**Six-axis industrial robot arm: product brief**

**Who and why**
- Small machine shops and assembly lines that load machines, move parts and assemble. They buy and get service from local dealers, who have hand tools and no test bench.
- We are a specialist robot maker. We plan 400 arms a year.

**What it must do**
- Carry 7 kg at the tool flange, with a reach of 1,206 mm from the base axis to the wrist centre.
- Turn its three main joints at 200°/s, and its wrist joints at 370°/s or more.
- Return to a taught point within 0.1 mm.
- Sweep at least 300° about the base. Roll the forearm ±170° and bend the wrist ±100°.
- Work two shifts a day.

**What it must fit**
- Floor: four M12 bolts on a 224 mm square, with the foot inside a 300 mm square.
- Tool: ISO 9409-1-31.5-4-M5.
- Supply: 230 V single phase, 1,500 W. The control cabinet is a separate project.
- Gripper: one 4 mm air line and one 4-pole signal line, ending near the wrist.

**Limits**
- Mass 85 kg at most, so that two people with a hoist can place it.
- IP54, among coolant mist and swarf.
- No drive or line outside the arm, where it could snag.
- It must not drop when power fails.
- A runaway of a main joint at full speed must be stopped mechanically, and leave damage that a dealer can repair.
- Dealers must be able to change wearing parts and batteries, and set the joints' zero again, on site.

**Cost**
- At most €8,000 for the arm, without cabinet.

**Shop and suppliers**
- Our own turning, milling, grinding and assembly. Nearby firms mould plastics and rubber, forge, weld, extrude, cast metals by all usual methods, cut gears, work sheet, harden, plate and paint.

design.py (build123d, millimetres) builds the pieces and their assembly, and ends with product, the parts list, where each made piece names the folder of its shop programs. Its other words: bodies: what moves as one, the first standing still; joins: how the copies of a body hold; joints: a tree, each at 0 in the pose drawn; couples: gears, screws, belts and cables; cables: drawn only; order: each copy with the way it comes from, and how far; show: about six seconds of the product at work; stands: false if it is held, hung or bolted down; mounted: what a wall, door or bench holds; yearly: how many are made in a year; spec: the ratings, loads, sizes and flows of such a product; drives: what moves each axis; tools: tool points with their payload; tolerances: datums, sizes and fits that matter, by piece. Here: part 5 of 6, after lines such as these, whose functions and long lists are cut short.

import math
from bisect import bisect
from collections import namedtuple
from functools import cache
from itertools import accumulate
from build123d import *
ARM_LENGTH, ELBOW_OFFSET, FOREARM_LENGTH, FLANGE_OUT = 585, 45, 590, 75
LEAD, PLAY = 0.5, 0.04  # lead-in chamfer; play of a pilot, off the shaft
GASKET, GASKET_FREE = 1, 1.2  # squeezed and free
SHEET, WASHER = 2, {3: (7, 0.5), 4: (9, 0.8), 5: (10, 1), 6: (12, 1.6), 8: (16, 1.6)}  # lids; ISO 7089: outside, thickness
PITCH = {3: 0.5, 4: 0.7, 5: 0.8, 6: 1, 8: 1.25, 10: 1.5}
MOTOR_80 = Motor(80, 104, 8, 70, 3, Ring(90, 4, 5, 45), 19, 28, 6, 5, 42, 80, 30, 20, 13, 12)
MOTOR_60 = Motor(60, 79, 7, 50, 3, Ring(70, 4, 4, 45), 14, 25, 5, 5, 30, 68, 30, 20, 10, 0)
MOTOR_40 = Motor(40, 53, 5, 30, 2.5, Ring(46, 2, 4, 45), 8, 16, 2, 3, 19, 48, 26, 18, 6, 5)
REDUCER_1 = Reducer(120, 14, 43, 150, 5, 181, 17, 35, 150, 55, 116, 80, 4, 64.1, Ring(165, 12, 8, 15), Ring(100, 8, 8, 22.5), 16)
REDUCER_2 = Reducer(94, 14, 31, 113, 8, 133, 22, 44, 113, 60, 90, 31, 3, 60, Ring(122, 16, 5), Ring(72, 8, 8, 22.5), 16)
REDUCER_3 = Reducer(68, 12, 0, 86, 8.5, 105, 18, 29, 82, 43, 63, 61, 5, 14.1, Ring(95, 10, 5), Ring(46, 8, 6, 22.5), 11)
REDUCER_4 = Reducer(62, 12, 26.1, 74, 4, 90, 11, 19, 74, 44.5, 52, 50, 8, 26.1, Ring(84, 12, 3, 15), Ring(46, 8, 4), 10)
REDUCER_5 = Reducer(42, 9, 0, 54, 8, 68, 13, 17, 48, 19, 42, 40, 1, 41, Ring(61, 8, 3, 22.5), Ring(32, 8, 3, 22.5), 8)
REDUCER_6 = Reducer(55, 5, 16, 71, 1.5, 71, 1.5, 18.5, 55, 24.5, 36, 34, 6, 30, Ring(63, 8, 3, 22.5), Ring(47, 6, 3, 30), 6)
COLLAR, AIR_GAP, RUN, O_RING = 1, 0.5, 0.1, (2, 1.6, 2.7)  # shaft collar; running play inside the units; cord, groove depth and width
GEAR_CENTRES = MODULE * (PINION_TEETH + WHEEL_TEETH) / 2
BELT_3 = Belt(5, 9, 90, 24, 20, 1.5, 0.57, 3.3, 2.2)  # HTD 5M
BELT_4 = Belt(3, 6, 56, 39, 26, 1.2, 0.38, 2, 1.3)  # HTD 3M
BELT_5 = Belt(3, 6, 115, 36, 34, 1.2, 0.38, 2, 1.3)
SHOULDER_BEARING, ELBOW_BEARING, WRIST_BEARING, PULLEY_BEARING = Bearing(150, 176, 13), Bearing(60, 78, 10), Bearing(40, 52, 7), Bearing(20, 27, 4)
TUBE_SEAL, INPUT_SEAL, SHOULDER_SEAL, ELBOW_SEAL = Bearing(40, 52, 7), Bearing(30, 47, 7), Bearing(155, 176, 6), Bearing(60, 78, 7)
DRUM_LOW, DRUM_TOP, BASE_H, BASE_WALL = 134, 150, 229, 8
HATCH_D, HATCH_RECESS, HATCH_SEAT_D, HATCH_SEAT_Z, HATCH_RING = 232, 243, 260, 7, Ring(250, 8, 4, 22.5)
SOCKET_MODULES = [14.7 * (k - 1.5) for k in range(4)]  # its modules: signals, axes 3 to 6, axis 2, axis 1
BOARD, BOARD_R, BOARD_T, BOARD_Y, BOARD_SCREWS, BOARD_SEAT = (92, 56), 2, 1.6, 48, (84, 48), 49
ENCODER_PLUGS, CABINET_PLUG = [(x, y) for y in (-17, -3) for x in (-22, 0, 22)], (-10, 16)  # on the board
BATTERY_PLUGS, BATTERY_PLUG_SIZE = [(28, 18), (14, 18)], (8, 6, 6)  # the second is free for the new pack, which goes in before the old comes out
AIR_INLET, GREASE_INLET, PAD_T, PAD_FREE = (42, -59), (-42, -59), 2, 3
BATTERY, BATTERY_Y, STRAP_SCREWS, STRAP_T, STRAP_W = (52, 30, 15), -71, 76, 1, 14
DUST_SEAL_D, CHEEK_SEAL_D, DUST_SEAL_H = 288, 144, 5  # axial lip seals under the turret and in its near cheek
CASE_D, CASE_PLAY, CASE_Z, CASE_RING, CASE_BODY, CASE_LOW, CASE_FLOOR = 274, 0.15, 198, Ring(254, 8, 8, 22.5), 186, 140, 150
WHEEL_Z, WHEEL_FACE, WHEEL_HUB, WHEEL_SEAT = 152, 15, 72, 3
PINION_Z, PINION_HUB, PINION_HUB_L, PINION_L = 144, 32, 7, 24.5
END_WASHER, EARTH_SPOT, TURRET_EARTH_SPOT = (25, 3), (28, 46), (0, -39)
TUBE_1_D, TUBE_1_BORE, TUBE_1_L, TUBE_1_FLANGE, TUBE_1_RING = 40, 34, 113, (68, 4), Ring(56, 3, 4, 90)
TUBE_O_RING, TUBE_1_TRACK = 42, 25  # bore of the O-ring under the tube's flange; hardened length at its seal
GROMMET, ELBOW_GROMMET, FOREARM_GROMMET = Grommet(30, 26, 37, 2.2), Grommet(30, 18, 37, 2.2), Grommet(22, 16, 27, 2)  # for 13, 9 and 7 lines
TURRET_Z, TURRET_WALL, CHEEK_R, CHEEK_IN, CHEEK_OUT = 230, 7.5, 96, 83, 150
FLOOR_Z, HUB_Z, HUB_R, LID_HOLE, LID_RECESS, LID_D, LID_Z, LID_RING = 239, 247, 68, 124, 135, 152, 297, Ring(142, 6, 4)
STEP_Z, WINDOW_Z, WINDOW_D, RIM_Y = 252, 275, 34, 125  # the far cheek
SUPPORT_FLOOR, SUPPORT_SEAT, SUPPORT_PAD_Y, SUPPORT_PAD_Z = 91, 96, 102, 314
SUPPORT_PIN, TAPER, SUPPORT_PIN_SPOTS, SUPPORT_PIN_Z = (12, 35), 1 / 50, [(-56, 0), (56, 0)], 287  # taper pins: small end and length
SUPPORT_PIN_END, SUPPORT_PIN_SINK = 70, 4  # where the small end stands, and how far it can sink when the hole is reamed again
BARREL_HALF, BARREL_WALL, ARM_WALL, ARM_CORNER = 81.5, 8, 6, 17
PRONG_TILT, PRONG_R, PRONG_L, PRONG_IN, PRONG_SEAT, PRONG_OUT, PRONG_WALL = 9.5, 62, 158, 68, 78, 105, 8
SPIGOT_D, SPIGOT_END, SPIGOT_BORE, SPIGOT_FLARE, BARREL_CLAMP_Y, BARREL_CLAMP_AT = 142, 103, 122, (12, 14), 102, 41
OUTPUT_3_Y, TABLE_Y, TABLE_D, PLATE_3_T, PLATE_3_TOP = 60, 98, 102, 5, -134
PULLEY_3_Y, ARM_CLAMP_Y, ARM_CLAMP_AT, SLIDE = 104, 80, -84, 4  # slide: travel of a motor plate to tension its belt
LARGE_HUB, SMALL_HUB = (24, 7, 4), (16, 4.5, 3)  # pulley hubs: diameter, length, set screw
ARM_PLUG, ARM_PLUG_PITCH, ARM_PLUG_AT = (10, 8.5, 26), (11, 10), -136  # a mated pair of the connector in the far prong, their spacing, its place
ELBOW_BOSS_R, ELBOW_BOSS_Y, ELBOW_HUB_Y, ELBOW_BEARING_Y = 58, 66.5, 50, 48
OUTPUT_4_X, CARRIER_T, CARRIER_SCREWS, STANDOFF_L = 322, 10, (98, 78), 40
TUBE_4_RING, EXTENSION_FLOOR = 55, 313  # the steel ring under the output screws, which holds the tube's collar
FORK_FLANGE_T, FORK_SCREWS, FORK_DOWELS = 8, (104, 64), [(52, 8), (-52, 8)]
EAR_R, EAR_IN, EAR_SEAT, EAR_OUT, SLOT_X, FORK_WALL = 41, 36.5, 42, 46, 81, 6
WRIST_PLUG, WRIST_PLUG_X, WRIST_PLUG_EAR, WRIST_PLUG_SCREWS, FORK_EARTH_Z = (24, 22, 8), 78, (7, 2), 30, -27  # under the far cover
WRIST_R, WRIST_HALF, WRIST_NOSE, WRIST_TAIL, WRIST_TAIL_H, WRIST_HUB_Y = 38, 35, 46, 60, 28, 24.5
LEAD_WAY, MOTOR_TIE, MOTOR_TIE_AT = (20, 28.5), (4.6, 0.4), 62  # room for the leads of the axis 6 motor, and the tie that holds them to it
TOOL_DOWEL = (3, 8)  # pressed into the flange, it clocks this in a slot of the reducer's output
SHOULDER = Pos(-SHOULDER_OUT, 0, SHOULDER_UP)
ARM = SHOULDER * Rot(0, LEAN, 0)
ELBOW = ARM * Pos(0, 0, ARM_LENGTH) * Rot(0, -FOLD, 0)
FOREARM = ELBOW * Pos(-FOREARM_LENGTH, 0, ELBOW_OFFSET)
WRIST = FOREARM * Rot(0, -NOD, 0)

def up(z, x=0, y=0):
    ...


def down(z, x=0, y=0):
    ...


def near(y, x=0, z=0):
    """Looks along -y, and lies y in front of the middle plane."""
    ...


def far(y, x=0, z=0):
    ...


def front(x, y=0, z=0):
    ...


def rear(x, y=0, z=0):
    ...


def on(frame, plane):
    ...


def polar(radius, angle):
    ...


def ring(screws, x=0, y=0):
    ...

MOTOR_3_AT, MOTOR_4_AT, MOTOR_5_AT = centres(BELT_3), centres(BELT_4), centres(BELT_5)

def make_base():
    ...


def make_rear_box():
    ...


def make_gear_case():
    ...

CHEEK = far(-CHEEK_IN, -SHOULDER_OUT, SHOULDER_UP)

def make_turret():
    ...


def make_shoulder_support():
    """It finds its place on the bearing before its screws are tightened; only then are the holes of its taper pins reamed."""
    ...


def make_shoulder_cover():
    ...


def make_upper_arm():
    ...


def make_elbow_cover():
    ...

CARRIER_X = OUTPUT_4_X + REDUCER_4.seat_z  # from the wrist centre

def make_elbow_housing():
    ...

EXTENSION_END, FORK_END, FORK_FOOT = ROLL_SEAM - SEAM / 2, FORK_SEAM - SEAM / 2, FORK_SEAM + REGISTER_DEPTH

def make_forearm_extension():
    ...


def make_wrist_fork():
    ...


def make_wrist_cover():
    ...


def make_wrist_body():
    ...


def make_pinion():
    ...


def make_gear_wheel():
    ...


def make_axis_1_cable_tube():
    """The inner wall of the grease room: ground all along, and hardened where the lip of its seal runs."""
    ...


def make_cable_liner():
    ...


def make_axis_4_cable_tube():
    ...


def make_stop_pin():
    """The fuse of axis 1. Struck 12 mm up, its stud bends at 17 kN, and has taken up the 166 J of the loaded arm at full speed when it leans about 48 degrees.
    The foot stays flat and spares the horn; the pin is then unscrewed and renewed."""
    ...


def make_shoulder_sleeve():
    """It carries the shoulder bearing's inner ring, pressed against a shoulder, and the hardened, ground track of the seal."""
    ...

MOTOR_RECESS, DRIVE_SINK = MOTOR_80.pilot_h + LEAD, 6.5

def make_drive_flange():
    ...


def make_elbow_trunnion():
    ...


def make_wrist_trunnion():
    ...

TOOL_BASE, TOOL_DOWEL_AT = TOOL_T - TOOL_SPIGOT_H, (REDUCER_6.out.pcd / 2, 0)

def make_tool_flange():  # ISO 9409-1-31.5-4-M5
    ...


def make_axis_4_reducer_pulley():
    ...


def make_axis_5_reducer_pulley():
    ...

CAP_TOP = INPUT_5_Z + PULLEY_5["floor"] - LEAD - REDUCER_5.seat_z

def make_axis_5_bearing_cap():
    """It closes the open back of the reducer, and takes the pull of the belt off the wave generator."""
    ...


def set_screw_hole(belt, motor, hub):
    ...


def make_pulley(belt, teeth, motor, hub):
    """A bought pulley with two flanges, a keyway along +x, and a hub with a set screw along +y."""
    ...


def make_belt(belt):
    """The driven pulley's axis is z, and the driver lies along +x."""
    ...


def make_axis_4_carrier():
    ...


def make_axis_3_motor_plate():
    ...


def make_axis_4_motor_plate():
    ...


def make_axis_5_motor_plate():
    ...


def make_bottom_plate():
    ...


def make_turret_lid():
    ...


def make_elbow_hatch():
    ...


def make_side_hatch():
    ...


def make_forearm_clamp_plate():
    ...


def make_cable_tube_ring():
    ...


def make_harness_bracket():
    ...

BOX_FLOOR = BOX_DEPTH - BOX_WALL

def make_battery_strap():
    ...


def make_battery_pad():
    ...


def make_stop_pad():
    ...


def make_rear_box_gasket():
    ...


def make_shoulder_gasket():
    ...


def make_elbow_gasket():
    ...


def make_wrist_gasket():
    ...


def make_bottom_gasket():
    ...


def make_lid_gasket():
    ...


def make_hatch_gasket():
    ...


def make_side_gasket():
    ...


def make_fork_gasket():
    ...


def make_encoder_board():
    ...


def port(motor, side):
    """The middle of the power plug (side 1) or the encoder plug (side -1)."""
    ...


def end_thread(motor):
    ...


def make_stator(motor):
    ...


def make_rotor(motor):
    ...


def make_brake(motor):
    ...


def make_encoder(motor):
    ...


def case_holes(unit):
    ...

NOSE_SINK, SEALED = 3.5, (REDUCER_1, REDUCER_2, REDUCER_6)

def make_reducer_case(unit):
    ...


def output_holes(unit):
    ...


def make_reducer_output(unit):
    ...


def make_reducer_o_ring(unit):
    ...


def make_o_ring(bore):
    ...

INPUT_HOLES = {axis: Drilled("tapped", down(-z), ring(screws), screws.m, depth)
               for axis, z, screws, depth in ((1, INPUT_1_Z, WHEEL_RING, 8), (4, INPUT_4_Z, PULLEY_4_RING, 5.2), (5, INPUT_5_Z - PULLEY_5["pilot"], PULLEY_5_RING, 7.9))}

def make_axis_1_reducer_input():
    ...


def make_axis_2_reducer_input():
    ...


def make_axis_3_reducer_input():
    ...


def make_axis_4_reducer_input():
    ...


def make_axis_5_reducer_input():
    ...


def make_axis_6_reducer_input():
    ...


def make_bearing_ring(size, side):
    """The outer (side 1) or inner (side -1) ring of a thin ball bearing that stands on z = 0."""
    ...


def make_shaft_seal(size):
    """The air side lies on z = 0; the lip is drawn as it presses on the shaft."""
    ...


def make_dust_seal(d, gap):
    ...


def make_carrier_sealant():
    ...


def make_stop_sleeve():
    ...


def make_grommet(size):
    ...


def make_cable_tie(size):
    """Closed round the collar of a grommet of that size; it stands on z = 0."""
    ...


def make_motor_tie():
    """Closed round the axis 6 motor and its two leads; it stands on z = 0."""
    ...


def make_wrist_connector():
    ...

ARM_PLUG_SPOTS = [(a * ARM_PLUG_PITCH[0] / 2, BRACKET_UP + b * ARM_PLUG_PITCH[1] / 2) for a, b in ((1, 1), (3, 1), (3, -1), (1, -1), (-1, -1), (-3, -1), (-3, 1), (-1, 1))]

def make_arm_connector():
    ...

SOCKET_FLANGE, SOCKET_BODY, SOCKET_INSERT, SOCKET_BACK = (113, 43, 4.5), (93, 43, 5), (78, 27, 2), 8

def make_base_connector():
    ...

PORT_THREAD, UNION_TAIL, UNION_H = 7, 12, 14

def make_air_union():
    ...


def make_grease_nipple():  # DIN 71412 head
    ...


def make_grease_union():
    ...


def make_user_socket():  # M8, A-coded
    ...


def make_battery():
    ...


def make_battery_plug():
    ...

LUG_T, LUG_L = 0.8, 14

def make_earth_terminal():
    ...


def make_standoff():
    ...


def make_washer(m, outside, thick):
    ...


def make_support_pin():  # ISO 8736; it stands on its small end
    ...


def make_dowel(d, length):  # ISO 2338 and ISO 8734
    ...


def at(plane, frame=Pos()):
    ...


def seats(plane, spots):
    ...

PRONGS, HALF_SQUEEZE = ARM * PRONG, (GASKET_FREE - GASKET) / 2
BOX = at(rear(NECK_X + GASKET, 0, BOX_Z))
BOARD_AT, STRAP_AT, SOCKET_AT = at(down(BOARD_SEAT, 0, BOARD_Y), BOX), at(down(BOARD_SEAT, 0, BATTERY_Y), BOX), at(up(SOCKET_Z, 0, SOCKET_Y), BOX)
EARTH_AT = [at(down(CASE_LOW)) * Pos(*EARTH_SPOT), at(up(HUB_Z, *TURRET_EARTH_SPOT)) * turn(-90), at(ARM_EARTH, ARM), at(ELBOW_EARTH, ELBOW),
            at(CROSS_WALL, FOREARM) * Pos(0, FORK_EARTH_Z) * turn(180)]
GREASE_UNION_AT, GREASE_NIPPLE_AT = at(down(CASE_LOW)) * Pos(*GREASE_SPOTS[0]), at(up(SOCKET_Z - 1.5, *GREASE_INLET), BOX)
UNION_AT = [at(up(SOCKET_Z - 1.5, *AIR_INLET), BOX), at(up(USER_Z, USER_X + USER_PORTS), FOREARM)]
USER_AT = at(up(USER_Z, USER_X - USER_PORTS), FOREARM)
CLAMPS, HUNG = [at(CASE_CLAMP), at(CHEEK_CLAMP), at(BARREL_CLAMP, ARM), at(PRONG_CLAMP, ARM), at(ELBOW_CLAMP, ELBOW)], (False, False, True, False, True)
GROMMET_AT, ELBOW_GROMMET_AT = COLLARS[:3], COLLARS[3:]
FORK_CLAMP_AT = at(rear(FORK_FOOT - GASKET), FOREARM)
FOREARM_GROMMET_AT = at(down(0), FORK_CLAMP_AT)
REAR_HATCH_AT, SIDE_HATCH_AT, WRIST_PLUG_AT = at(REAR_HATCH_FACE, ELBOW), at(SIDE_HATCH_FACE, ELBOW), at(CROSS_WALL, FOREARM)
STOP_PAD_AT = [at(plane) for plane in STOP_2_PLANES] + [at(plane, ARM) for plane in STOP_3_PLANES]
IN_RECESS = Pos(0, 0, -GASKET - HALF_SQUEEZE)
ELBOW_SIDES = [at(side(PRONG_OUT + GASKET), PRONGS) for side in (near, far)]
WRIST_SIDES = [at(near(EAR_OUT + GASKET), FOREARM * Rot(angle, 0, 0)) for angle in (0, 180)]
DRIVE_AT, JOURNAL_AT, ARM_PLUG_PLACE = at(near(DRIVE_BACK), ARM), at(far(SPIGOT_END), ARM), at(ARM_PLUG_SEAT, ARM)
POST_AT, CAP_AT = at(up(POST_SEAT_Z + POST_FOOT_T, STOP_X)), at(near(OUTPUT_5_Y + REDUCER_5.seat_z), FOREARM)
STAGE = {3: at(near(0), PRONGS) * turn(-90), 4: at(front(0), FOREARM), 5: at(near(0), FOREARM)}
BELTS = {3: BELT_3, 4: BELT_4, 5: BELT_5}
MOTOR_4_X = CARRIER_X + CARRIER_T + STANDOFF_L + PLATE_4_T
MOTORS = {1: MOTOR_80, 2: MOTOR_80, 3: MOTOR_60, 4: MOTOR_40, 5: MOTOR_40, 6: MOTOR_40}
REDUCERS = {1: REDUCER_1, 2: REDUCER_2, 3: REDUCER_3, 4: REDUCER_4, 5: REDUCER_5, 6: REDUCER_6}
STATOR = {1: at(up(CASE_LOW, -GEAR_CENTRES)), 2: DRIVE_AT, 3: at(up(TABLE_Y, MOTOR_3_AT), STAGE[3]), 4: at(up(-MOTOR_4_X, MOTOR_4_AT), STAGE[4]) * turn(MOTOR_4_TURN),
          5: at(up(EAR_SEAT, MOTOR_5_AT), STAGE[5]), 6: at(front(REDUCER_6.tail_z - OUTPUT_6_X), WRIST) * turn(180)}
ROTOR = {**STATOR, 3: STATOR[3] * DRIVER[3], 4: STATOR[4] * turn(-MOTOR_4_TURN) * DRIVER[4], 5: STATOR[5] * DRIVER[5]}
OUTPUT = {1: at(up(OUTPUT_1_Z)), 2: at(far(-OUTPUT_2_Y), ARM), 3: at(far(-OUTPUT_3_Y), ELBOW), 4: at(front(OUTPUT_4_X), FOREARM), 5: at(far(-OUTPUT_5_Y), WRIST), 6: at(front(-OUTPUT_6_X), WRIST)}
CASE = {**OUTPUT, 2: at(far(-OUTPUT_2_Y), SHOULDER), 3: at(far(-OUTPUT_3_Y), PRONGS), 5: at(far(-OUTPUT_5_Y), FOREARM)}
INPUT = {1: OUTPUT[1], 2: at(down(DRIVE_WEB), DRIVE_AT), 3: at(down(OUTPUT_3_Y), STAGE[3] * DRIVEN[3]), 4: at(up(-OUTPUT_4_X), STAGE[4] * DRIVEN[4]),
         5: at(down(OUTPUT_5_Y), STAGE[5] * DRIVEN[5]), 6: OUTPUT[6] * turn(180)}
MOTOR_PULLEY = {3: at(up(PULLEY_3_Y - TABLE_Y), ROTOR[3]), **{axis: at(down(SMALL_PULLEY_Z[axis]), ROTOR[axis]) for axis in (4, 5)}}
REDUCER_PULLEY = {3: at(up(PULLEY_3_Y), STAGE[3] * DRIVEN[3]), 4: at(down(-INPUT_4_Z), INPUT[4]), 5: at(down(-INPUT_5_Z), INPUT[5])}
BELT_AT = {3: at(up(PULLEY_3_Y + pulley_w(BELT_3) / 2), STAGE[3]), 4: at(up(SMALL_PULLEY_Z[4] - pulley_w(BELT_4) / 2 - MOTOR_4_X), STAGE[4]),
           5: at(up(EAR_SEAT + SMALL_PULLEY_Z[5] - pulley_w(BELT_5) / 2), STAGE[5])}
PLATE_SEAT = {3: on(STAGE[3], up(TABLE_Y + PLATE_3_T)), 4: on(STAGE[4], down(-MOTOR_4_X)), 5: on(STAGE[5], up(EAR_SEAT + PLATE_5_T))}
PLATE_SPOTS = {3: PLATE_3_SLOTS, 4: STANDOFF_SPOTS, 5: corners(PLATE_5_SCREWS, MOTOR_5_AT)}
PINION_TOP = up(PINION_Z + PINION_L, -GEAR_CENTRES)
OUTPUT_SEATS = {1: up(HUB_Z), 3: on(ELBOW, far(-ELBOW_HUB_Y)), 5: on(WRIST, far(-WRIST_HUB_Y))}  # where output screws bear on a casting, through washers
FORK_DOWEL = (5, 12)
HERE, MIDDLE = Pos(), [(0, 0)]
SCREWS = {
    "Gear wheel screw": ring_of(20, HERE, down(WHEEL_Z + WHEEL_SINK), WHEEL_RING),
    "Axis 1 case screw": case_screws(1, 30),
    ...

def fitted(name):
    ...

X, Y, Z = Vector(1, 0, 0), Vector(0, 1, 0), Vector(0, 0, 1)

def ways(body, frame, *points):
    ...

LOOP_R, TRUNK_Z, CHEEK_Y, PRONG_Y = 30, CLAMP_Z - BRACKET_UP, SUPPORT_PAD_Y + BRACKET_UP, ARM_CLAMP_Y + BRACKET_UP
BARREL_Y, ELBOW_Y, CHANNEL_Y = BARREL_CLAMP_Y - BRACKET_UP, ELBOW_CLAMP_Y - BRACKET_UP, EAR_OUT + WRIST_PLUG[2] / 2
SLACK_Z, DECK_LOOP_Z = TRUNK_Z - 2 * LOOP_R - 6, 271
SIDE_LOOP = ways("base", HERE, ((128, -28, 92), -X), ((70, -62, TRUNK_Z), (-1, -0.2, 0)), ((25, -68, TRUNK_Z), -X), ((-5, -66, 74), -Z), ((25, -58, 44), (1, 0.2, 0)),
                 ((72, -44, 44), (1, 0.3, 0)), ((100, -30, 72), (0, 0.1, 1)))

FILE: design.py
TRUNK = {  # the way of the bundle from the rear box, as far as the motors of axes 2 and 3 and the connector in the prong
    2: ways("base", HERE, ((128, 18, 112), -X), ((72, 42, TRUNK_Z), (-1, 0.2, 0)), ((27, 46, TRUNK_Z), -X), ((-6, 42, 71), (0, -0.2, -1)), ((27, 30, SLACK_Z), (1, -0.3, 0)),
            ((70, 14, SLACK_Z), (1, -0.3, 0)), ((103, 3, 71), (0, -0.1, 1)), ((70, 0, TRUNK_Z), -X), ((LOOP_R, 0, TRUNK_Z), -X), ((0, 0, TRUNK_Z + LOOP_R), Z))
    + ways("turret", HERE, ((0, 0, WINDOW_Z + 1 - LOOP_R), Z), ((26, -15, WINDOW_Z + 1), (26, -15, 0)), ((80, -34, DECK_LOOP_Z), X), ((112, -2, DECK_LOOP_Z), Y), ((80, 30, DECK_LOOP_Z), -X),
           ((LOOP_R, 30, DECK_LOOP_Z + 2), -X), ((0, 60, WINDOW_Z), Y), ((0, CHEEK_Y - LOOP_R, WINDOW_Z), Y), ((0, CHEEK_Y, WINDOW_Z + LOOP_R - 2), Z), ((0, CHEEK_Y, SUPPORT_PAD_Z), Z))
    + ways("turret", SHOULDER, ((36, 125, 36), Z), ((4, 126, 68), -X), ((-28, 128, 38), -Z), ((-19, 130, 18), (1, 0, -1)), ((0, 105, 0), -Y))
    + ways("upper arm", ARM, ((0, BARREL_Y, BARREL_CLAMP_AT - 13), Z), ((0, BARREL_Y, BARREL_CLAMP_AT - 8), Z)),
    3: ways("upper arm", ARM, ((0, 67, 57), (0, -1.3, 1)), ((4, 48, 90), (0.2, -0.2, 1)), ((26, 40, 140), Z), ((26, 40, 300), Z)),
    4: ways("upper arm", PRONGS, ((0, 43, -222), (0, 0.2, 1)), ((0, 72, -188), (0, 1, 0.45))),
}
UPPER_TRUNK = {  # and from that connector, as far as the motors of axes 4 and 5
    4: ways("upper arm", PRONGS, ((0, PRONG_Y, ARM_CLAMP_AT - 10), Z), ((0, PRONG_Y, -LOOP_R), Z), ((0, PRONG_Y - LOOP_R, 0), -Y))
    + ways("elbow", ELBOW, ((0, 6, 0), -Y), ((-28, -22, 0), (-1, 0, 0.1)), ((-92, -4, 12), (-1, 0.3, 0)), ((-122, 0, 12), -X), ((-146, 16.5, 28.5), (0, 1, 1)),
           ((-122, ELBOW_Y, ELBOW_OFFSET), X), ((-98, ELBOW_Y, ELBOW_OFFSET), X)),
    5: ways("elbow", ELBOW, ((14, 28, 56), X), ((42, 0, 56), -Y), ((14, -28, 56), -X), ((-88, 0, ELBOW_OFFSET), -X), ((-182, 0, ELBOW_OFFSET), -X))
    + ways("forearm", FOREARM, ((305, 0, 0), -X), ((FORK_FOOT - 12, 0, 0), -X)),
}
# Radius and angle of each line in the lower bundle, which the earth wire runs in the middle of
LANES = {"power 2": (7.5, 80), "encoder 2": (9.5, 40), "power 3": (9, 170), "encoder 3": (7.5, 260), "power 4": (4, 220), "encoder 4": (10, 10),
         "air": (4, 150), "user": (5, 20), "power 5": (9, 220), "encoder 5": (4, 300), "power 6": (8, 130), "encoder 6": (8, 340)}
# Beyond the connector the lines lie in one ring: its radius, the angle of the first line, and the lines in their order
PLUGGED = ["air", "user", "power 5", "encoder 5", "power 6", "encoder 4", "encoder 6", "power 4"]
RINGS = {4: (6.4, 22.5, PLUGGED), 5: (4.9, -7.5, [name for name in PLUGGED if not name.endswith("4")])}


def lane(trunk, radius, angle):
    """One line's way in a bundle."""
    across, (u, v), out = [Y, Y.cross(trunk[0].heading)], polar(radius, angle), []
    for before, way in zip(trunk[:1] + trunk, trunk):
        both = before.heading + way.heading
        across = [side - both * (2 * side.dot(both) / both.dot(both)) for side in across]  # carried round the bend without a twist
        out.append(way._replace(at=way.at + across[0] * u + across[1] * v))
    return out


def lower_lane(axis, radius, angle):
    return lane([way for k in TRUNK if k <= axis for way in TRUNK[k]], radius, angle)


def upper_lane(name):
    """Through the connector in the prong, and on."""
    x, z = ARM_PLUG_SPOTS[PLUGGED.index(name)]
    trunk, out = [], []
    for axis, (radius, start, lines) in RINGS.items():
        if name in lines:
            trunk += UPPER_TRUNK[axis]
            out += lane(trunk, radius, -start - 360 * lines.index(name) / len(lines))[len(out):]
    return ways("upper arm", ARM_PLUG_PLACE, *[((x, end * ARM_PLUG[2] / 2, z), Y) for end in (-1, 1)]) + out


LINKS = ["base", "turret", "upper arm", "elbow", "forearm", "wrist", "flange"]
CARRIER_OF = {1: "base", 2: "upper arm", 3: "upper arm", 4: "elbow", 5: "forearm", 6: "wrist"}


def wrist_plug(end, side):
    return ways("forearm", FOREARM, ((WRIST_PLUG_X + end * WRIST_PLUG[0] / 2, CHANNEL_Y, -side * WRIST_PLUG[1] / 4), -X))


def into_motor(axis, side):
    motor, way = MOTORS[axis], 1 if axis in (3, 4) else -1
    mouth = port(motor, side) - Z * (way * motor.plug / 2 - (2 if side > 0 and way < 0 else 0))
    return ways(CARRIER_OF[axis], STATOR[axis], (mouth, Z * way))


def to_motor(axis, side):
    """The last stretch of a power cable (side 1) or an encoder cable (side -1), into its plug."""
    z = -side * (MOTORS[axis].plug + 1) / 2
    if axis == 6:
        return ways("forearm", FOREARM, ((187, 17, z), (-1, 0.9, 0)), ((MOTOR_5_AT + 8, CHANNEL_Y + 4, -side * WRIST_PLUG[1] / 4), -X)) + wrist_plug(1, side)
    lead = {1: ways("base", HERE, ((70, -30 - z / 2, TRUNK_Z), -X), ((12, -20 - z, 74), (-1, 0.4, -0.6))),
            2: ways("upper arm", ARM, ((14 - z / 2, 55, 58), (0.4, -1, 0.1)), ((37, 20 + z, 61), (0.6, -1, -0.1)), ((52, z - 4, 28 - z), -Z), ((46, 24, -z), Y)),
            4: ways("elbow", ELBOW, ((-62 + z, 0, 66), (0, -1, 0.15))),
            5: ways("forearm", FOREARM, ((170, 0, -z), -X))}
    return lead.get(axis, []) + into_motor(axis, side)


def flying_lead(finish, side):
    """A lead of the axis 6 motor. It is fed out through the trunnion as the motor goes in, and lies in a loop under the far cover."""
    z, y = -side * port(MOTOR_40, 1).Y, port(MOTOR_40, 1).X
    loop = ways("forearm", FOREARM, ((-12, CHANNEL_Y + 3, -side * 29), -X), ((-25, CHANNEL_Y + 4, -side * 16), Z * side), ((-13, CHANNEL_Y + 3, z), (1, -0.3, 0)), ((-2, EAR_SEAT - 4, z), -Y))
    return cable(LEAD_D, finish, wrist_plug(-1, side), loop, ways("wrist", WRIST, ((12, y, z), X)), into_motor(6, side))


def from_connector(x, y):
    return ways("base", SOCKET_AT, ((x, y, -SOCKET_BACK), -Z))


def from_board(spot):
    return ways("base", BOARD_AT, ((*spot, BOARD_T + 6), Z))


def backwards(points):
    return [way._replace(heading=-way.heading) for way in points[::-1]]


def cable(d, finish, *stretches):
    return {"d": d, "finish": finish, "through": [[way.body, list(way.at), list(way.heading)] for stretch in stretches for way in stretch]}


# Jacketed torsion cables; the flying leads of the axis 6 motor are single cores in a braided sleeve
POWER_D, ENCODER_D, USER_D, LEAD_D, AIR_D, GREASE_D, EARTH_D = {1: 7.5, 2: 7.5, 3: 6.5, 4: 5, 5: 5, 6: 5}, 5, 4.5, 3.6, 4, 6, 3.2
SIDE_LANES = {"power 1": (4, 0), "encoder 1": (5.5, 270), "grease": (4, 170), "earth": (5, 90)}


def line(name, axis, d, finish, start, end):
    """A line from the rear box to the link of that axis. To axis 4 and beyond it is two cables, which meet at the connector in the prong."""
    lower = lower_lane(axis, *LANES[name]) if axis > 1 else lane(SIDE_LOOP, *SIDE_LANES[name])
    if name not in PLUGGED:
        return [cable(d, finish, start, lower, end)]
    plug, *upper = upper_lane(name)
    return [cable(d, finish, start, lower, [plug]), cable(d, finish, upper, end)]


def power_line(axis):
    contacts = (SOCKET_MODULES[-axis], 0) if axis < 3 else (SOCKET_MODULES[1], 6 * (axis - 4.5))
    return line(f"power {axis}", axis, POWER_D[axis], "orange plastic", from_connector(*contacts), to_motor(axis, 1))


def encoder_line(axis):
    return line(f"encoder {axis}", axis, ENCODER_D, "green plastic", from_board(ENCODER_PLUGS[axis - 1]), to_motor(axis, -1))


def user_lines():
    return [*line("user", 5, USER_D, "black plastic", from_connector(-24, -5), ways("forearm", USER_AT, ((0, 0, -PORT_THREAD), Z))),
            *line("air", 5, AIR_D, "blue plastic", ways("base", UNION_AT[0], ((0, 0, -UNION_TAIL), -Z)), ways("forearm", UNION_AT[1], ((0, 0, -UNION_TAIL), Z)))]


def grease_line():
    return line("grease", 1, GREASE_D, "white plastic", ways("base", GREASE_NIPPLE_AT, ((0, 0, -UNION_TAIL), -Z)),
                ways("base", GREASE_UNION_AT, ((70, 0, UNION_H + 24), -X), ((24, 0, UNION_H + 24), -X), ((0, 0, UNION_H), -Z)))


def earth_wires():
    """From the connector to the gear case and to the turret, and on from link to link in the middle of the bundle."""
    def to_lug(k, *points):
        return ways(LINKS[k], EARTH_AT[k], *points, ((LUG_L, 0, 2), -X))

    middle = lower_lane(4, 0, 0)
    split = next(k for k, way in enumerate(middle) if way.at.Z == WINDOW_Z)
    turret_in, turret_out = (to_lug(1, ((-39, y - 28, 27), X), ((25, y - 4, 29), X), ((37, y - 2, 17), -Z), ((25, y / 2 - 1, 5), (-1, 0, -0.25))) for y in (4, 0))
    arm_in, arm_out = to_lug(2, ((34, -56, 10), Y), ((34, -16, 10), Y)), to_lug(2, ((13, -14, 20), (1, 0, -0.2)), ((26, -7, 10), (0, 0.8, -1)))
    elbow_in, elbow_out = to_lug(3, ((28, -2, -15), Z)), to_lug(3, ((12, 19, -20), X), ((28, 9, -9), (0, -1, 1.1)))
    fork_in = to_lug(4, ((95, -18, -30), (-1, 0, 0.5)), ((36, -6, 2), (-1, 0.2, 0.1)))
    wires = [(from_connector(34, 6), lane(SIDE_LOOP, *SIDE_LANES["earth"]), to_lug(0, ((LUG_L + 25, 0, 4), -X))), (from_connector(34, -6), middle[:split], turret_in),
             (backwards(turret_out), middle[split:], arm_in), (backwards(arm_out), UPPER_TRUNK[4][:-3], elbow_in), (backwards(elbow_out), UPPER_TRUNK[4][-2:], UPPER_TRUNK[5], fork_in)]
    return [cable(EARTH_D, "yellow plastic", *stretches) for stretches in wires]


def battery_lead(finish, side):
    x, y = BATTERY_PLUGS[0]
    return cable(1.5, finish, ways("base", BOX, ((16 + side, BATTERY_Y + BATTERY[1] / 2, BOX_FLOOR - PAD_T - BATTERY[2] / 2), Y), ((26 + side, 8, 20), Y)), backwards(from_board((x + side, y))))


if __name__ == "__main__":
    elbow_cover, elbow_gasket, wrist_cover, wrist_gasket = make_elbow_cover(), make_elbow_gasket(), make_wrist_cover(), make_wrist_gasket()
    bracket, pad, union, standoff, terminal = make_harness_bracket(), make_stop_pad(), make_air_union(), make_standoff(), make_earth_terminal()
    grommet, tie, elbow_grommet, elbow_tie = (make(size) for size in (GROMMET, ELBOW_GROMMET) for make in (make_grommet, make_cable_tie))
    washer = {m: make_washer(m, *size) for m, size in WASHER.items()}
    assembly = Compound(children=[
        HERE * make_base(),  # Base-1
        at(down(HATCH_SEAT_Z)) * make_bottom_plate(),  # Bottom plate-1
        at(down(HATCH_SEAT_Z)) * IN_RECESS * make_bottom_gasket(),  # Bottom gasket-1
        at(up(BASE_H - DUST_SEAL_H)) * make_dust_seal(DUST_SEAL_D, TURRET_Z - BASE_H),  # Dust seal-1
        POST_AT * make_stop_pin(),  # Stop pin-1
        POST_AT * make_stop_sleeve(),  # Stop sleeve-1
        BOX * make_rear_box(),  # Rear box-1
        at(up(HALF_SQUEEZE - GASKET_FREE), BOX) * make_rear_box_gasket(),  # Rear box gasket-1
        SOCKET_AT * make_base_connector(),  # Base connector-1
        BOARD_AT * make_encoder_board(),  # Encoder board-1
        *[place * make_battery_plug() for place in seats(on(BOARD_AT, up(BOARD_T)), BATTERY_PLUGS)],  # Battery plug
        at(down(BOX_FLOOR + (PAD_FREE - PAD_T) / 2, 0, BATTERY_Y), BOX) * make_battery_pad(),  # Battery pad-1
        at(down(BOX_FLOOR - PAD_T, 0, BATTERY_Y), BOX) * make_battery(),  # Battery-1
        STRAP_AT * make_battery_strap(),  # Battery strap-1
        *[place * union for place in UNION_AT],  # Air union
        GREASE_NIPPLE_AT * make_grease_nipple(),  # Grease nipple-1
        GREASE_UNION_AT * make_grease_union(),  # Grease union-1
        HERE * make_gear_case(),  # Gear case-1
        *[place * terminal for place in EARTH_AT],  # Earth terminal
        at(up(CASE_LOW)) * make_shaft_seal(TUBE_SEAL),  # Cable tube seal-1
        at(up(PINION_Z, -GEAR_CENTRES)) * make_pinion(),  # Pinion-1
        at(PINION_TOP) * make_washer(MOTOR_80.end_m, *END_WASHER),  # Pinion washer-1
        at(up(WHEEL_Z)) * make_gear_wheel(),  # Gear wheel-1
        *[place * bracket for place in CLAMPS],  # Harness bracket
        *[place * grommet for place in GROMMET_AT],  # Grommet
        *[at(up(GROMMET.flange + LEAD), place) * tie for place in GROMMET_AT],  # Harness tie
        *[place * elbow_grommet for place in ELBOW_GROMMET_AT],  # Elbow grommet
        *[at(up(ELBOW_GROMMET.flange + LEAD), place) * elbow_tie for place in ELBOW_GROMMET_AT],  # Elbow tie
        HERE * make_turret(),  # Turret-1
        *[place * washer[8] for place in seats(OUTPUT_SEATS[1], ring(REDUCER_1.out))],  # Axis 1 output washer
        at(up(HUB_Z)) * make_axis_1_cable_tube(),  # Axis 1 cable tube-1
        at(up(HUB_Z - O_RING[1] / 2)) * make_o_ring(TUBE_O_RING),  # Cable tube O-ring-1
        at(up(HUB_Z + TUBE_1_FLANGE[1])) * make_cable_liner(),  # Cable liner-1
        at(up(LID_Z)) * make_turret_lid(),  # Turret lid-1
        at(up(LID_Z)) * IN_RECESS * make_lid_gasket(),  # Lid gasket-1
        at(CHEEK.offset(-DUST_SEAL_H)) * make_dust_seal(CHEEK_SEAL_D, CHEEK_IN - BARREL_HALF),  # Cheek seal-1
        *[place * pad for place in STOP_PAD_AT],  # Stop pad
        HERE * make_shoulder_support(),  # Shoulder support-1
        *[place * make_support_pin() for place in seats(far(SUPPORT_PIN_END, 0, SUPPORT_PIN_Z), SUPPORT_PIN_SPOTS)],  # Support pin
        at(near(-SPIGOT_END), SHOULDER) * make_bearing_ring(SHOULDER_BEARING, 1),  # Shoulder bearing outer ring-1
        at(near(-SPIGOT_END), SHOULDER) * make_bearing_ring(SHOULDER_BEARING, -1),  # Shoulder bearing inner ring-1
        at(far(CHEEK_IN + LEAD), SHOULDER) * make_shaft_seal(SHOULDER_SEAL),  # Shoulder seal-1
        at(far(RIM_Y - HALF_SQUEEZE)) * make_shoulder_gasket(),  # Shoulder gasket-1
        HERE * make_shoulder_cover(),  # Shoulder cover-1
        ARM * make_upper_arm(),  # Upper arm-1
        JOURNAL_AT * make_shoulder_sleeve(),  # Shoulder sleeve-1
        ARM_PLUG_PLACE * make_arm_connector(),  # Arm connector-1
        DRIVE_AT * make_drive_flange(),  # Drive flange-1
        at(up(MOTOR_RECESS + LEAD), DRIVE_AT) * make_shaft_seal(INPUT_SEAL),  # Input seal-1
        at(up(TABLE_Y), STAGE[3]) * make_axis_3_motor_plate(),  # Axis 3 motor plate-1
        *[place * washer[5] for place in seats(PLATE_SEAT[3], PLATE_SPOTS[3])],  # Axis 3 plate washer
        MOTOR_PULLEY[3] * make_pulley(BELT_3, BELT_3.driver, MOTOR_60, LARGE_HUB),  # Axis 3 motor pulley-1
        REDUCER_PULLEY[3] * make_pulley(BELT_3, BELT_3.driven, MOTOR_60, LARGE_HUB),  # Axis 3 reducer pulley-1
        BELT_AT[3] * make_belt(BELT_3),  # Axis 3 belt-1
        at(far(PRONG_SEAT), PRONGS) * make_elbow_trunnion(),  # Elbow trunnion-1
        *[at(up(HALF_SQUEEZE - GASKET_FREE), side) * elbow_gasket for side in ELBOW_SIDES],  # Elbow gasket
        *[side * elbow_cover for side in ELBOW_SIDES],  # Elbow cover
        ELBOW * make_elbow_housing(),  # Elbow housing-1
        *[place * washer[6] for place in seats(OUTPUT_SEATS[3], ring(REDUCER_3.out))],  # Axis 3 output washer
        at(far(ELBOW_BEARING_Y), ELBOW) * make_bearing_ring(ELBOW_BEARING, 1),  # Elbow bearing outer ring-1
        at(far(ELBOW_BEARING_Y), ELBOW) * make_bearing_ring(ELBOW_BEARING, -1),  # Elbow bearing inner ring-1
        at(near(LEAD - ELBOW_BOSS_Y), ELBOW) * make_shaft_seal(ELBOW_SEAL),  # Elbow seal-1
        REAR_HATCH_AT * make_elbow_hatch(),  # Elbow hatch-1
        SIDE_HATCH_AT * make_side_hatch(),  # Side hatch-1
        REAR_HATCH_AT * IN_RECESS * make_hatch_gasket(),  # Hatch gasket-1
        SIDE_HATCH_AT * IN_RECESS * make_side_gasket(),  # Side gasket-1
        at(front(CARRIER_X), FOREARM) * make_axis_4_carrier(),  # Axis 4 carrier-1
        at(front(CARRIER_X), FOREARM) * make_carrier_sealant(),  # Carrier sealant-1
        *[place * standoff for place in seats(on(STAGE[4], down(-CARRIER_X - CARRIER_T)), PLATE_SPOTS[4])],  # Standoff
        at(up(-MOTOR_4_X), STAGE[4]) * make_axis_4_motor_plate(),  # Axis 4 motor plate-1
        *[place * washer[4] for place in seats(PLATE_SEAT[4], PLATE_SPOTS[4])],  # Axis 4 plate washer
        MOTOR_PULLEY[4] * make_pulley(BELT_4, BELT_4.driver, MOTOR_40, SMALL_HUB),  # Axis 4 motor pulley-1
        REDUCER_PULLEY[4] * make_axis_4_reducer_pulley(),  # Axis 4 reducer pulley-1
        BELT_AT[4] * make_belt(BELT_4),  # Axis 4 belt-1
        FOREARM * make_forearm_extension(),  # Forearm extension-1
        at(front(EXTENSION_FLOOR), FOREARM) * make_axis_4_cable_tube(),  # Axis 4 cable tube-1
        at(front(EXTENSION_FLOOR), FOREARM) * make_cable_tube_ring(),  # Cable tube ring-1
        *[place * make_dowel(*FORK_DOWEL) for place in seats(on(FOREARM, front(FORK_FOOT + FORK_DOWEL[1] / 2)), FORK_DOWELS)],  # Fork dowel
        FOREARM * make_wrist_fork(),  # Wrist fork-1
        at(rear(FORK_FOOT), FOREARM) * IN_RECESS * make_fork_gasket(),  # Fork gasket-1
        FORK_CLAMP_AT * make_forearm_clamp_plate(),  # Forearm clamp plate-1
        FOREARM_GROMMET_AT * make_grommet(FOREARM_GROMMET),  # Forearm grommet-1
        at(up(FOREARM_GROMMET.flange + LEAD), FOREARM_GROMMET_AT) * make_cable_tie(FOREARM_GROMMET),  # Forearm tie-1
        USER_AT * make_user_socket(),  # User socket-1
        WRIST_PLUG_AT * make_wrist_connector(),  # Wrist connector-1
        at(up(EAR_SEAT), STAGE[5]) * make_axis_5_motor_plate(),  # Axis 5 motor plate-1
        *[place * washer[4] for place in seats(PLATE_SEAT[5], PLATE_SPOTS[5])],  # Axis 5 plate washer
        MOTOR_PULLEY[5] * make_pulley(BELT_5, BELT_5.driver, MOTOR_40, SMALL_HUB),  # Axis 5 motor pulley-1
        REDUCER_PULLEY[5] * make_axis_5_reducer_pulley(),  # Axis 5 reducer pulley-1

        CAP_AT * make_axis_5_bearing_cap(),  # Axis 5 bearing cap-1
        at(down(CAP_TOP), CAP_AT) * make_bearing_ring(PULLEY_BEARING, 1),  # Pulley bearing outer ring-1
        at(down(CAP_TOP), CAP_AT) * make_bearing_ring(PULLEY_BEARING, -1),  # Pulley bearing inner ring-1
        BELT_AT[5] * make_belt(BELT_5),  # Axis 5 belt-1
        at(far(EAR_SEAT), FOREARM) * make_wrist_trunnion(),  # Wrist trunnion-1
        *[at(up(HALF_SQUEEZE - GASKET_FREE), side) * wrist_gasket for side in WRIST_SIDES],  # Wrist gasket
        *[side * wrist_cover for side in WRIST_SIDES],  # Wrist cover
        WRIST * make_wrist_body(),  # Wrist body-1
        *[place * washer[3] for place in seats(OUTPUT_SEATS[5], ring(REDUCER_5.out))],  # Axis 5 output washer
        at(up(-MOTOR_TIE_AT - MOTOR_TIE[0]), STATOR[6]) * make_motor_tie(),  # Motor tie-1
        at(near(-WRIST_HALF), WRIST) * make_bearing_ring(WRIST_BEARING, 1),  # Wrist bearing outer ring-1
        at(near(-WRIST_HALF), WRIST) * make_bearing_ring(WRIST_BEARING, -1),  # Wrist bearing inner ring-1
        OUTPUT[6] * make_tool_flange(),  # Tool flange-1
        at(up(-TOOL_DOWEL[1] / 2, *TOOL_DOWEL_AT), OUTPUT[6]) * make_dowel(*TOOL_DOWEL),  # Tool dowel-1
        STATOR[1] * make_stator(MOTORS[1]),  # Axis 1 stator-1
        ROTOR[1] * make_rotor(MOTORS[1]),  # Axis 1 rotor-1
        STATOR[1] * make_brake(MOTORS[1]),  # Axis 1 brake-1
        STATOR[1] * make_encoder(MOTORS[1]),  # Axis 1 encoder-1
        CASE[1] * make_reducer_case(REDUCER_1),  # Axis 1 reducer case-1
        CASE[1] * make_reducer_o_ring(REDUCER_1),  # Axis 1 reducer O-ring-1
        OUTPUT[1] * make_reducer_output(REDUCER_1),  # Axis 1 reducer output-1
        INPUT[1] * make_axis_1_reducer_input(),  # Axis 1 reducer input-1
        STATOR[2] * make_stator(MOTORS[2]),  # Axis 2 stator-1
        ROTOR[2] * make_rotor(MOTORS[2]),  # Axis 2 rotor-1
        STATOR[2] * make_brake(MOTORS[2]),  # Axis 2 brake-1
        STATOR[2] * make_encoder(MOTORS[2]),  # Axis 2 encoder-1
        CASE[2] * make_reducer_case(REDUCER_2),  # Axis 2 reducer case-1
        CASE[2] * make_reducer_o_ring(REDUCER_2),  # Axis 2 reducer O-ring-1
        OUTPUT[2] * make_reducer_output(REDUCER_2),  # Axis 2 reducer output-1
        INPUT[2] * make_axis_2_reducer_input(),  # Axis 2 reducer input-1
        STATOR[3] * make_stator(MOTORS[3]),  # Axis 3 stator-1
        ROTOR[3] * make_rotor(MOTORS[3]),  # Axis 3 rotor-1
        STATOR[3] * make_brake(MOTORS[3]),  # Axis 3 brake-1
        STATOR[3] * make_encoder(MOTORS[3]),  # Axis 3 encoder-1
        CASE[3] * make_reducer_case(REDUCER_3),  # Axis 3 reducer case-1
        OUTPUT[3] * make_reducer_output(REDUCER_3),  # Axis 3 reducer output-1
        INPUT[3] * make_axis_3_reducer_input(),  # Axis 3 reducer input-1
        STATOR[4] * make_stator(MOTORS[4]),  # Axis 4 stator-1
        ROTOR[4] * make_rotor(MOTORS[4]),  # Axis 4 rotor-1
        STATOR[4] * make_brake(MOTORS[4]),  # Axis 4 brake-1
        STATOR[4] * make_encoder(MOTORS[4]),  # Axis 4 encoder-1
        CASE[4] * make_reducer_case(REDUCER_4),  # Axis 4 reducer case-1
        OUTPUT[4] * make_reducer_output(REDUCER_4),  # Axis 4 reducer output-1
        INPUT[4] * make_axis_4_reducer_input(),  # Axis 4 reducer input-1
        STATOR[5] * make_stator(MOTORS[5]),  # Axis 5 stator-1
        ROTOR[5] * make_rotor(MOTORS[5]),  # Axis 5 rotor-1
        STATOR[5] * make_brake(MOTORS[5]),  # Axis 5 brake-1
        STATOR[5] * make_encoder(MOTORS[5]),  # Axis 5 encoder-1
        CASE[5] * make_reducer_case(REDUCER_5),  # Axis 5 reducer case-1
        OUTPUT[5] * make_reducer_output(REDUCER_5),  # Axis 5 reducer output-1
        INPUT[5] * make_axis_5_reducer_input(),  # Axis 5 reducer input-1
        STATOR[6] * make_stator(MOTORS[6]),  # Axis 6 stator-1
        ROTOR[6] * make_rotor(MOTORS[6]),  # Axis 6 rotor-1
        STATOR[6] * make_brake(MOTORS[6]),  # Axis 6 brake-1
        STATOR[6] * make_encoder(MOTORS[6]),  # Axis 6 encoder-1
        CASE[6] * make_reducer_case(REDUCER_6),  # Axis 6 reducer case-1
        CASE[6] * make_reducer_o_ring(REDUCER_6),  # Axis 6 reducer O-ring-1
        OUTPUT[6] * make_reducer_output(REDUCER_6),  # Axis 6 reducer output-1
        INPUT[6] * make_axis_6_reducer_input(),  # Axis 6 reducer input-1
        *fitted("Gear wheel screw"),  # Gear wheel screw
        *fitted("Axis 1 case screw"),  # Axis 1 case screw
        *fitted("Pinion screw with thread lock"),  # Pinion screw with thread lock
        *fitted("Axis 1 motor screw"),  # Axis 1 motor screw
        *fitted("Grease plug"),  # Grease plug
        *fitted("Stop pin screw"),  # Stop pin screw
        *fitted("Earth screw"),  # Earth screw
        *fitted("Bracket screw"),  # Bracket screw
        *fitted("Stop pad screw"),  # Stop pad screw
        *fitted("Gear case screw"),  # Gear case screw
        *fitted("Turret screw"),  # Turret screw
        *fitted("Cable tube screw"),  # Cable tube screw
        *fitted("Lid screw"),  # Lid screw
        *fitted("Turret gauge screw"),  # Turret gauge screw
        *fitted("Axis 2 output screw"),  # Axis 2 output screw
        *fitted("Axis 2 motor screw"),  # Axis 2 motor screw
        *fitted("Axis 2 draw screw"),  # Axis 2 draw screw
        *fitted("Drive flange screw"),  # Drive flange screw
        *fitted("Arm gauge screw"),  # Arm gauge screw
        *fitted("Axis 2 case screw"),  # Axis 2 case screw
        *fitted("Sleeve screw"),  # Sleeve screw
        *fitted("Support screw"),  # Support screw
        *fitted("Axis 3 case screw"),  # Axis 3 case screw
        *fitted("Axis 3 output screw"),  # Axis 3 output screw
        *fitted("Elbow trunnion screw"),  # Elbow trunnion screw
        *fitted("Arm connector screw"),  # Arm connector screw
        *fitted("Axis 3 motor screw"),  # Axis 3 motor screw
        *fitted("Axis 3 plate screw"),  # Axis 3 plate screw
        *fitted("Axis 3 motor set screw"),  # Axis 3 motor set screw
        *fitted("Axis 3 reducer set screw"),  # Axis 3 reducer set screw
        *fitted("Axis 4 case screw"),  # Axis 4 case screw
        *fitted("Axis 4 pulley screw"),  # Axis 4 pulley screw
        *fitted("Axis 4 motor screw"),  # Axis 4 motor screw
        *fitted("Axis 4 set screw"),  # Axis 4 set screw
        *fitted("Axis 4 plate screw"),  # Axis 4 plate screw
        *fitted("Carrier screw"),  # Carrier screw
        *fitted("Axis 4 output screw"),  # Axis 4 output screw
        *fitted("Clamp plate screw"),  # Clamp plate screw
        *fitted("Fork screw"),  # Fork screw
        *fitted("Axis 5 case screw"),  # Axis 5 case screw
        *fitted("Axis 5 output screw"),  # Axis 5 output screw
        *fitted("Wrist trunnion screw"),  # Wrist trunnion screw
        *fitted("Axis 5 pulley screw"),  # Axis 5 pulley screw
        *fitted("Axis 5 motor screw"),  # Axis 5 motor screw
        *fitted("Axis 5 set screw"),  # Axis 5 set screw
        *fitted("Axis 5 plate screw"),  # Axis 5 plate screw
        *fitted("Axis 6 motor screw"),  # Axis 6 motor screw
        *fitted("Axis 6 draw screw"),  # Axis 6 draw screw
        *fitted("Axis 6 case screw"),  # Axis 6 case screw
        *fitted("Tool flange screw with thread lock"),  # Tool flange screw with thread lock
        *fitted("Board screw"),  # Board screw
        *fitted("Strap screw"),  # Strap screw
        *fitted("Connector screw"),  # Connector screw
        *fitted("Rear box screw"),  # Rear box screw
        *fitted("Bottom plate screw"),  # Bottom plate screw
        *fitted("Shoulder cover screw"),  # Shoulder cover screw
        *fitted("Elbow cover screw"),  # Elbow cover screw
        *fitted("Hatch screw"),  # Hatch screw
        *fitted("Side hatch screw"),  # Side hatch screw
        *fitted("Wrist connector screw"),  # Wrist connector screw
        *fitted("Wrist cover screw"),  # Wrist cover screw
    ])


# ================================================================ The product
COUNTS = {**{name: len(group.seats) for name, group in SCREWS.items()}, "Standoff": 4, "Fork dowel": 2, "Support pin": 2, "Battery plug": 2, "Elbow cover": 2, "Elbow gasket": 2, "Wrist cover": 2, "Wrist gasket": 2,
          **{f"Axis {axis} plate washer": 4 for axis in BELTS}, **{f"Axis {axis} output washer": REDUCERS[axis].out.count for axis in OUTPUT_SEATS}}
CLAMP_RUBBER = [(f"Grommet-{k}", f"Harness tie-{k}") for k in (1, 2, 3)] + [(f"Elbow grommet-{k}", f"Elbow tie-{k}") for k in (1, 2)]


def copies(*names):
    """All copies of each piece; a name that ends in a number is one copy."""
    return [copy for name in names for copy in ([name] if name[-1].isdigit() else [f"{name}-{k + 1}" for k in range(COUNTS.get(name, 1))])]


def fixed_motor(axis):
    return [f"Axis {axis} {part}" for part in ("stator", "brake", "encoder")]


def fixed_reducer(axis):
    return [f"Axis {axis} reducer {part}" for part in ("case", "O-ring")[:1 + (REDUCERS[axis] in SEALED)]]


def clamp(k):
    return [f"Harness bracket-{k}", *CLAMP_RUBBER[k - 1], f"Bracket screw-{2 * k - 1}", f"Bracket screw-{2 * k}"]


def earth(k):
    return [f"Earth terminal-{k}", f"Earth screw-{k}"]


def stop_pads(*numbers):
    return [name for k in numbers for name in (f"Stop pad-{k}", f"Stop pad screw-{2 * k - 1}", f"Stop pad screw-{2 * k}")]


def made(material, finish, *names):
    return {name: {"folder": name.lower().replace(" ", "_"), "material": material, "finish": finish} for name in names}


def bought(name, material, finish, grams, threads=(), **more):
    return {"bought": name, "material": material, "finish": finish, "grams": grams, **({"threads": list(threads)} if threads else {}), **more}


def female(*cuts):
    return [{"male": False, "d": cut.d, "pitch": PITCH[cut.d], "from": list(cut.plane.from_local_coords((x, y, 0))), "to": list(cut.plane.from_local_coords((x, y, -cut.depth)))}
            for cut in cuts if cut.name == "tapped" for x, y in cut.spots]


def male(d, length, pitch=0):
    return [{"male": True, "d": d, "pitch": pitch or PITCH[d], "from": [0, 0, 0], "to": [0, 0, -length]}]


MOTOR_DATA = {  # name; grams of stator, rotor, brake and encoder
    MOTOR_80: ("AC servo motor 80 frame, 200 V, 1000 W, 3.18 N m, 3000 rpm, 5000 at most, with shaft seal, 24 V brake 3.8 N m and multi-turn absolute encoder", 2050, 750, 700, 120),
    MOTOR_60: ("AC servo motor 60 frame, 200 V, 400 W, 1.27 N m, 3000 rpm, 6000 at most, with shaft seal, 24 V brake 1.5 N m and multi-turn absolute encoder", 900, 320, 400, 80),
    MOTOR_40: ("AC servo motor 40 frame, 200 V, 100 W, 0.32 N m, 3000 rpm, 6000 at most, with shaft seal, 24 V brake 0.35 N m and multi-turn absolute encoder", 340, 90, 180, 40)}
# Each reducer has a seal on its output. Axis 1 is greased from the nipple on the rear box, and overflows at the plug on the turret's far side. Axis 2 is greased at the plug
# in the rim of the drive flange, through the reducer, and overflows at the plug in the back of the near cheek. The strain wave units and the support bearings are packed for life.
REDUCER_DATA = {  # name; grams of case, output and input
    1: ("cycloidal reducer, hollow, size 27, 36.57 to 1, 265 N m, with angular main bearings 980 N m", 4200, 3300, 1000),
    2: ("cycloidal reducer, size 25, 126 to 1, 245 N m, with angular main bearings 784 N m and input gear", 1700, 1930, 170),
    3: ("strain wave reducer, shaft unit 25, 100 to 1, 87 N m, with crossed roller bearing and centring spigot", 850, 400, 280),
    4: ("strain wave reducer, hollow unit 20, 50 to 1, 25 N m, bore 21, with crossed roller bearing", 890, 276, 120),
    5: ("strain wave reducer, open flat unit 17, 80 to 1, 18 N m, with crossed roller bearing and centring spigot", 135, 115, 70),
    6: ("strain wave reducer, unit 14, 50 to 1, 5.4 N m, with crossed roller bearing", 350, 120, 50)}
JOINT_RATINGS = {1: (230, 660, 200), 2: (245, 612, 200), 3: (87, 204, 200), 4: (16, 34, 370), 5: (18, 43, 370), 6: (5.4, 18, 600)}  # rated and peak N m, degrees a second


def drive_pieces(axis):
    motor, unit, (name, stator, rotor, brake, encoder), (gearing, case, output, shaft) = MOTORS[axis], REDUCERS[axis], MOTOR_DATA[MOTORS[axis]], REDUCER_DATA[axis]
    name += ", on flying leads" * (axis == 6)
    parts = {"stator": bought(name, "aluminium", "black paint", stator), "rotor": bought(name, "steel", "ground steel", rotor, female(end_thread(motor))),
             "brake": bought(name, "steel", "dark grey paint", brake), "encoder": bought(name, "PA6-GF30", "black plastic", encoder),
             "reducer case": bought(gearing, "alloy steel", "blackened steel", case, female(*case_holes(unit))),
             "reducer output": bought(gearing, "alloy steel", "blackened steel" if axis == 6 else "ground steel", output, female(output_holes(unit))),
             "reducer input": bought(gearing, "alloy steel", "ground steel", shaft, female(INPUT_HOLES[axis]) if axis in INPUT_HOLES else ()),
             **({"reducer O-ring": bought(gearing, "rubber NBR", "black rubber", 1)} if unit in SEALED else {})}
    return {f"Axis {axis} {part}": entry for part, entry in parts.items()}


def belt_piece(belt, grams):
    return bought(f"timing belt HTD {belt.pitch}M, {belt.width} wide, endless, {belt.teeth * belt.pitch} long, {belt.teeth} teeth", "rubber", "black rubber", grams, flexible=True)


def pulley_piece(belt, teeth, motor, hub, grams):
    name = f"timing pulley HTD {belt.pitch}M, {teeth} teeth, {belt.width} mm belt, bore {motor.shaft} with keyway"
    return bought(name, "aluminium", "aluminium", grams, female(set_screw_hole(belt, motor, hub)))


def bearing_pieces(name, size, kind, outer, inner):
    label = f"thin section bearing {size.bore} x {size.od} x {size.width}, {kind}"
    return {f"{name} bearing {side} ring": bought(label, "bearing steel", "ground steel", grams) for side, grams in (("outer", outer), ("inner", inner))}


def seal_piece(size, grams, compound="nbr"):
    return bought(f"rotary shaft seal {size.bore} x {size.od} x {size.width}, type A, {compound}", "rubber", "black rubber", grams)


def grommet_piece(size, grams):
    return bought(f"slit rubber grommet with tie collar for a {size.hole} mm hole, {size.hole} x {size.bore}, {SHEET} mm panel", "rubber", "black rubber", grams, flexible=True)


PIECES = {
    **made("aluminium A356", "#2b2b2d paint", "Base", "Rear box"),
    **made("aluminium A356", "white paint", "Turret", "Shoulder support", "Shoulder cover", "Upper arm", "Elbow cover", "Elbow housing", "Forearm extension", "Wrist fork", "Wrist cover", "Wrist body"),
    **made("aluminium A356", "aluminium", "Gear case"),
    **made("case-hardening steel 16MnCr5", "steel", "Pinion", "Gear wheel"),
    **made("alloy steel 42CrMo4", "blackened steel", "Tool flange"),
    **made("structural steel S355", "blackened steel", "Stop pin"),
    **made("steel C45", "steel", "Elbow trunnion", "Wrist trunnion", "Axis 1 cable tube", "Shoulder sleeve"),
    **made("acetal (POM)", "white plastic", "Cable liner", "Axis 4 cable tube"),
    **made("aluminium 7075-T6", "aluminium", "Drive flange", "Axis 5 bearing cap", "Axis 5 reducer pulley"),
    **made("aluminium 6061-T6", "aluminium", "Axis 4 carrier", "Axis 4 reducer pulley"),
    **made("mild steel S235", "zinc steel", "Axis 3 motor plate", "Axis 4 motor plate", "Axis 5 motor plate"),
    **made("steel DC01", "zinc steel", "Bottom plate", "Harness bracket", "Forearm clamp plate", "Cable tube ring", "Battery strap"),
    **made("aluminium 5052-H32", "white paint", "Turret lid", "Elbow hatch", "Side hatch"),
    **made("silicone", "light grey plastic", "Shoulder gasket", "Elbow gasket", "Wrist gasket", "Bottom gasket", "Lid gasket", "Hatch gasket", "Side gasket", "Fork gasket"),
    **made("rubber NBR", "black rubber", "Rear box gasket"),
    **made("rubber", "white plastic", "Stop pad"),  # polyurethane rubber (AU), 95 Shore A
    **made("foam", "black foam", "Battery pad"),
    **made("FR4", "green plastic", "Encoder board"),
    **{name: entry for axis in MOTORS for name, entry in drive_pieces(axis).items()},
    "Axis 3 belt": belt_piece(BELT_3, 15), "Axis 4 belt": belt_piece(BELT_4, 3), "Axis 5 belt": belt_piece(BELT_5, 5),
    "Axis 3 motor pulley": pulley_piece(BELT_3, BELT_3.driver, MOTOR_60, LARGE_HUB, 23), "Axis 3 reducer pulley": pulley_piece(BELT_3, BELT_3.driven, MOTOR_60, LARGE_HUB, 32),
    "Axis 4 motor pulley": pulley_piece(BELT_4, BELT_4.driver, MOTOR_40, SMALL_HUB, 10), "Axis 5 motor pulley": pulley_piece(BELT_5, BELT_5.driver, MOTOR_40, SMALL_HUB, 17),
    **bearing_pieces("Shoulder", SHOULDER_BEARING, "radial, C3, 23 kN", 260, 225),
    **bearing_pieces("Elbow", ELBOW_BEARING, "radial, C3, 11.4 kN", 49, 43),
    **bearing_pieces("Wrist", WRIST_BEARING, "radial, sealed, C3, 3.4 kN", 17, 14),
    **bearing_pieces("Pulley", PULLEY_BEARING, "radial, sealed, 1 kN", 3.2, 2.6),
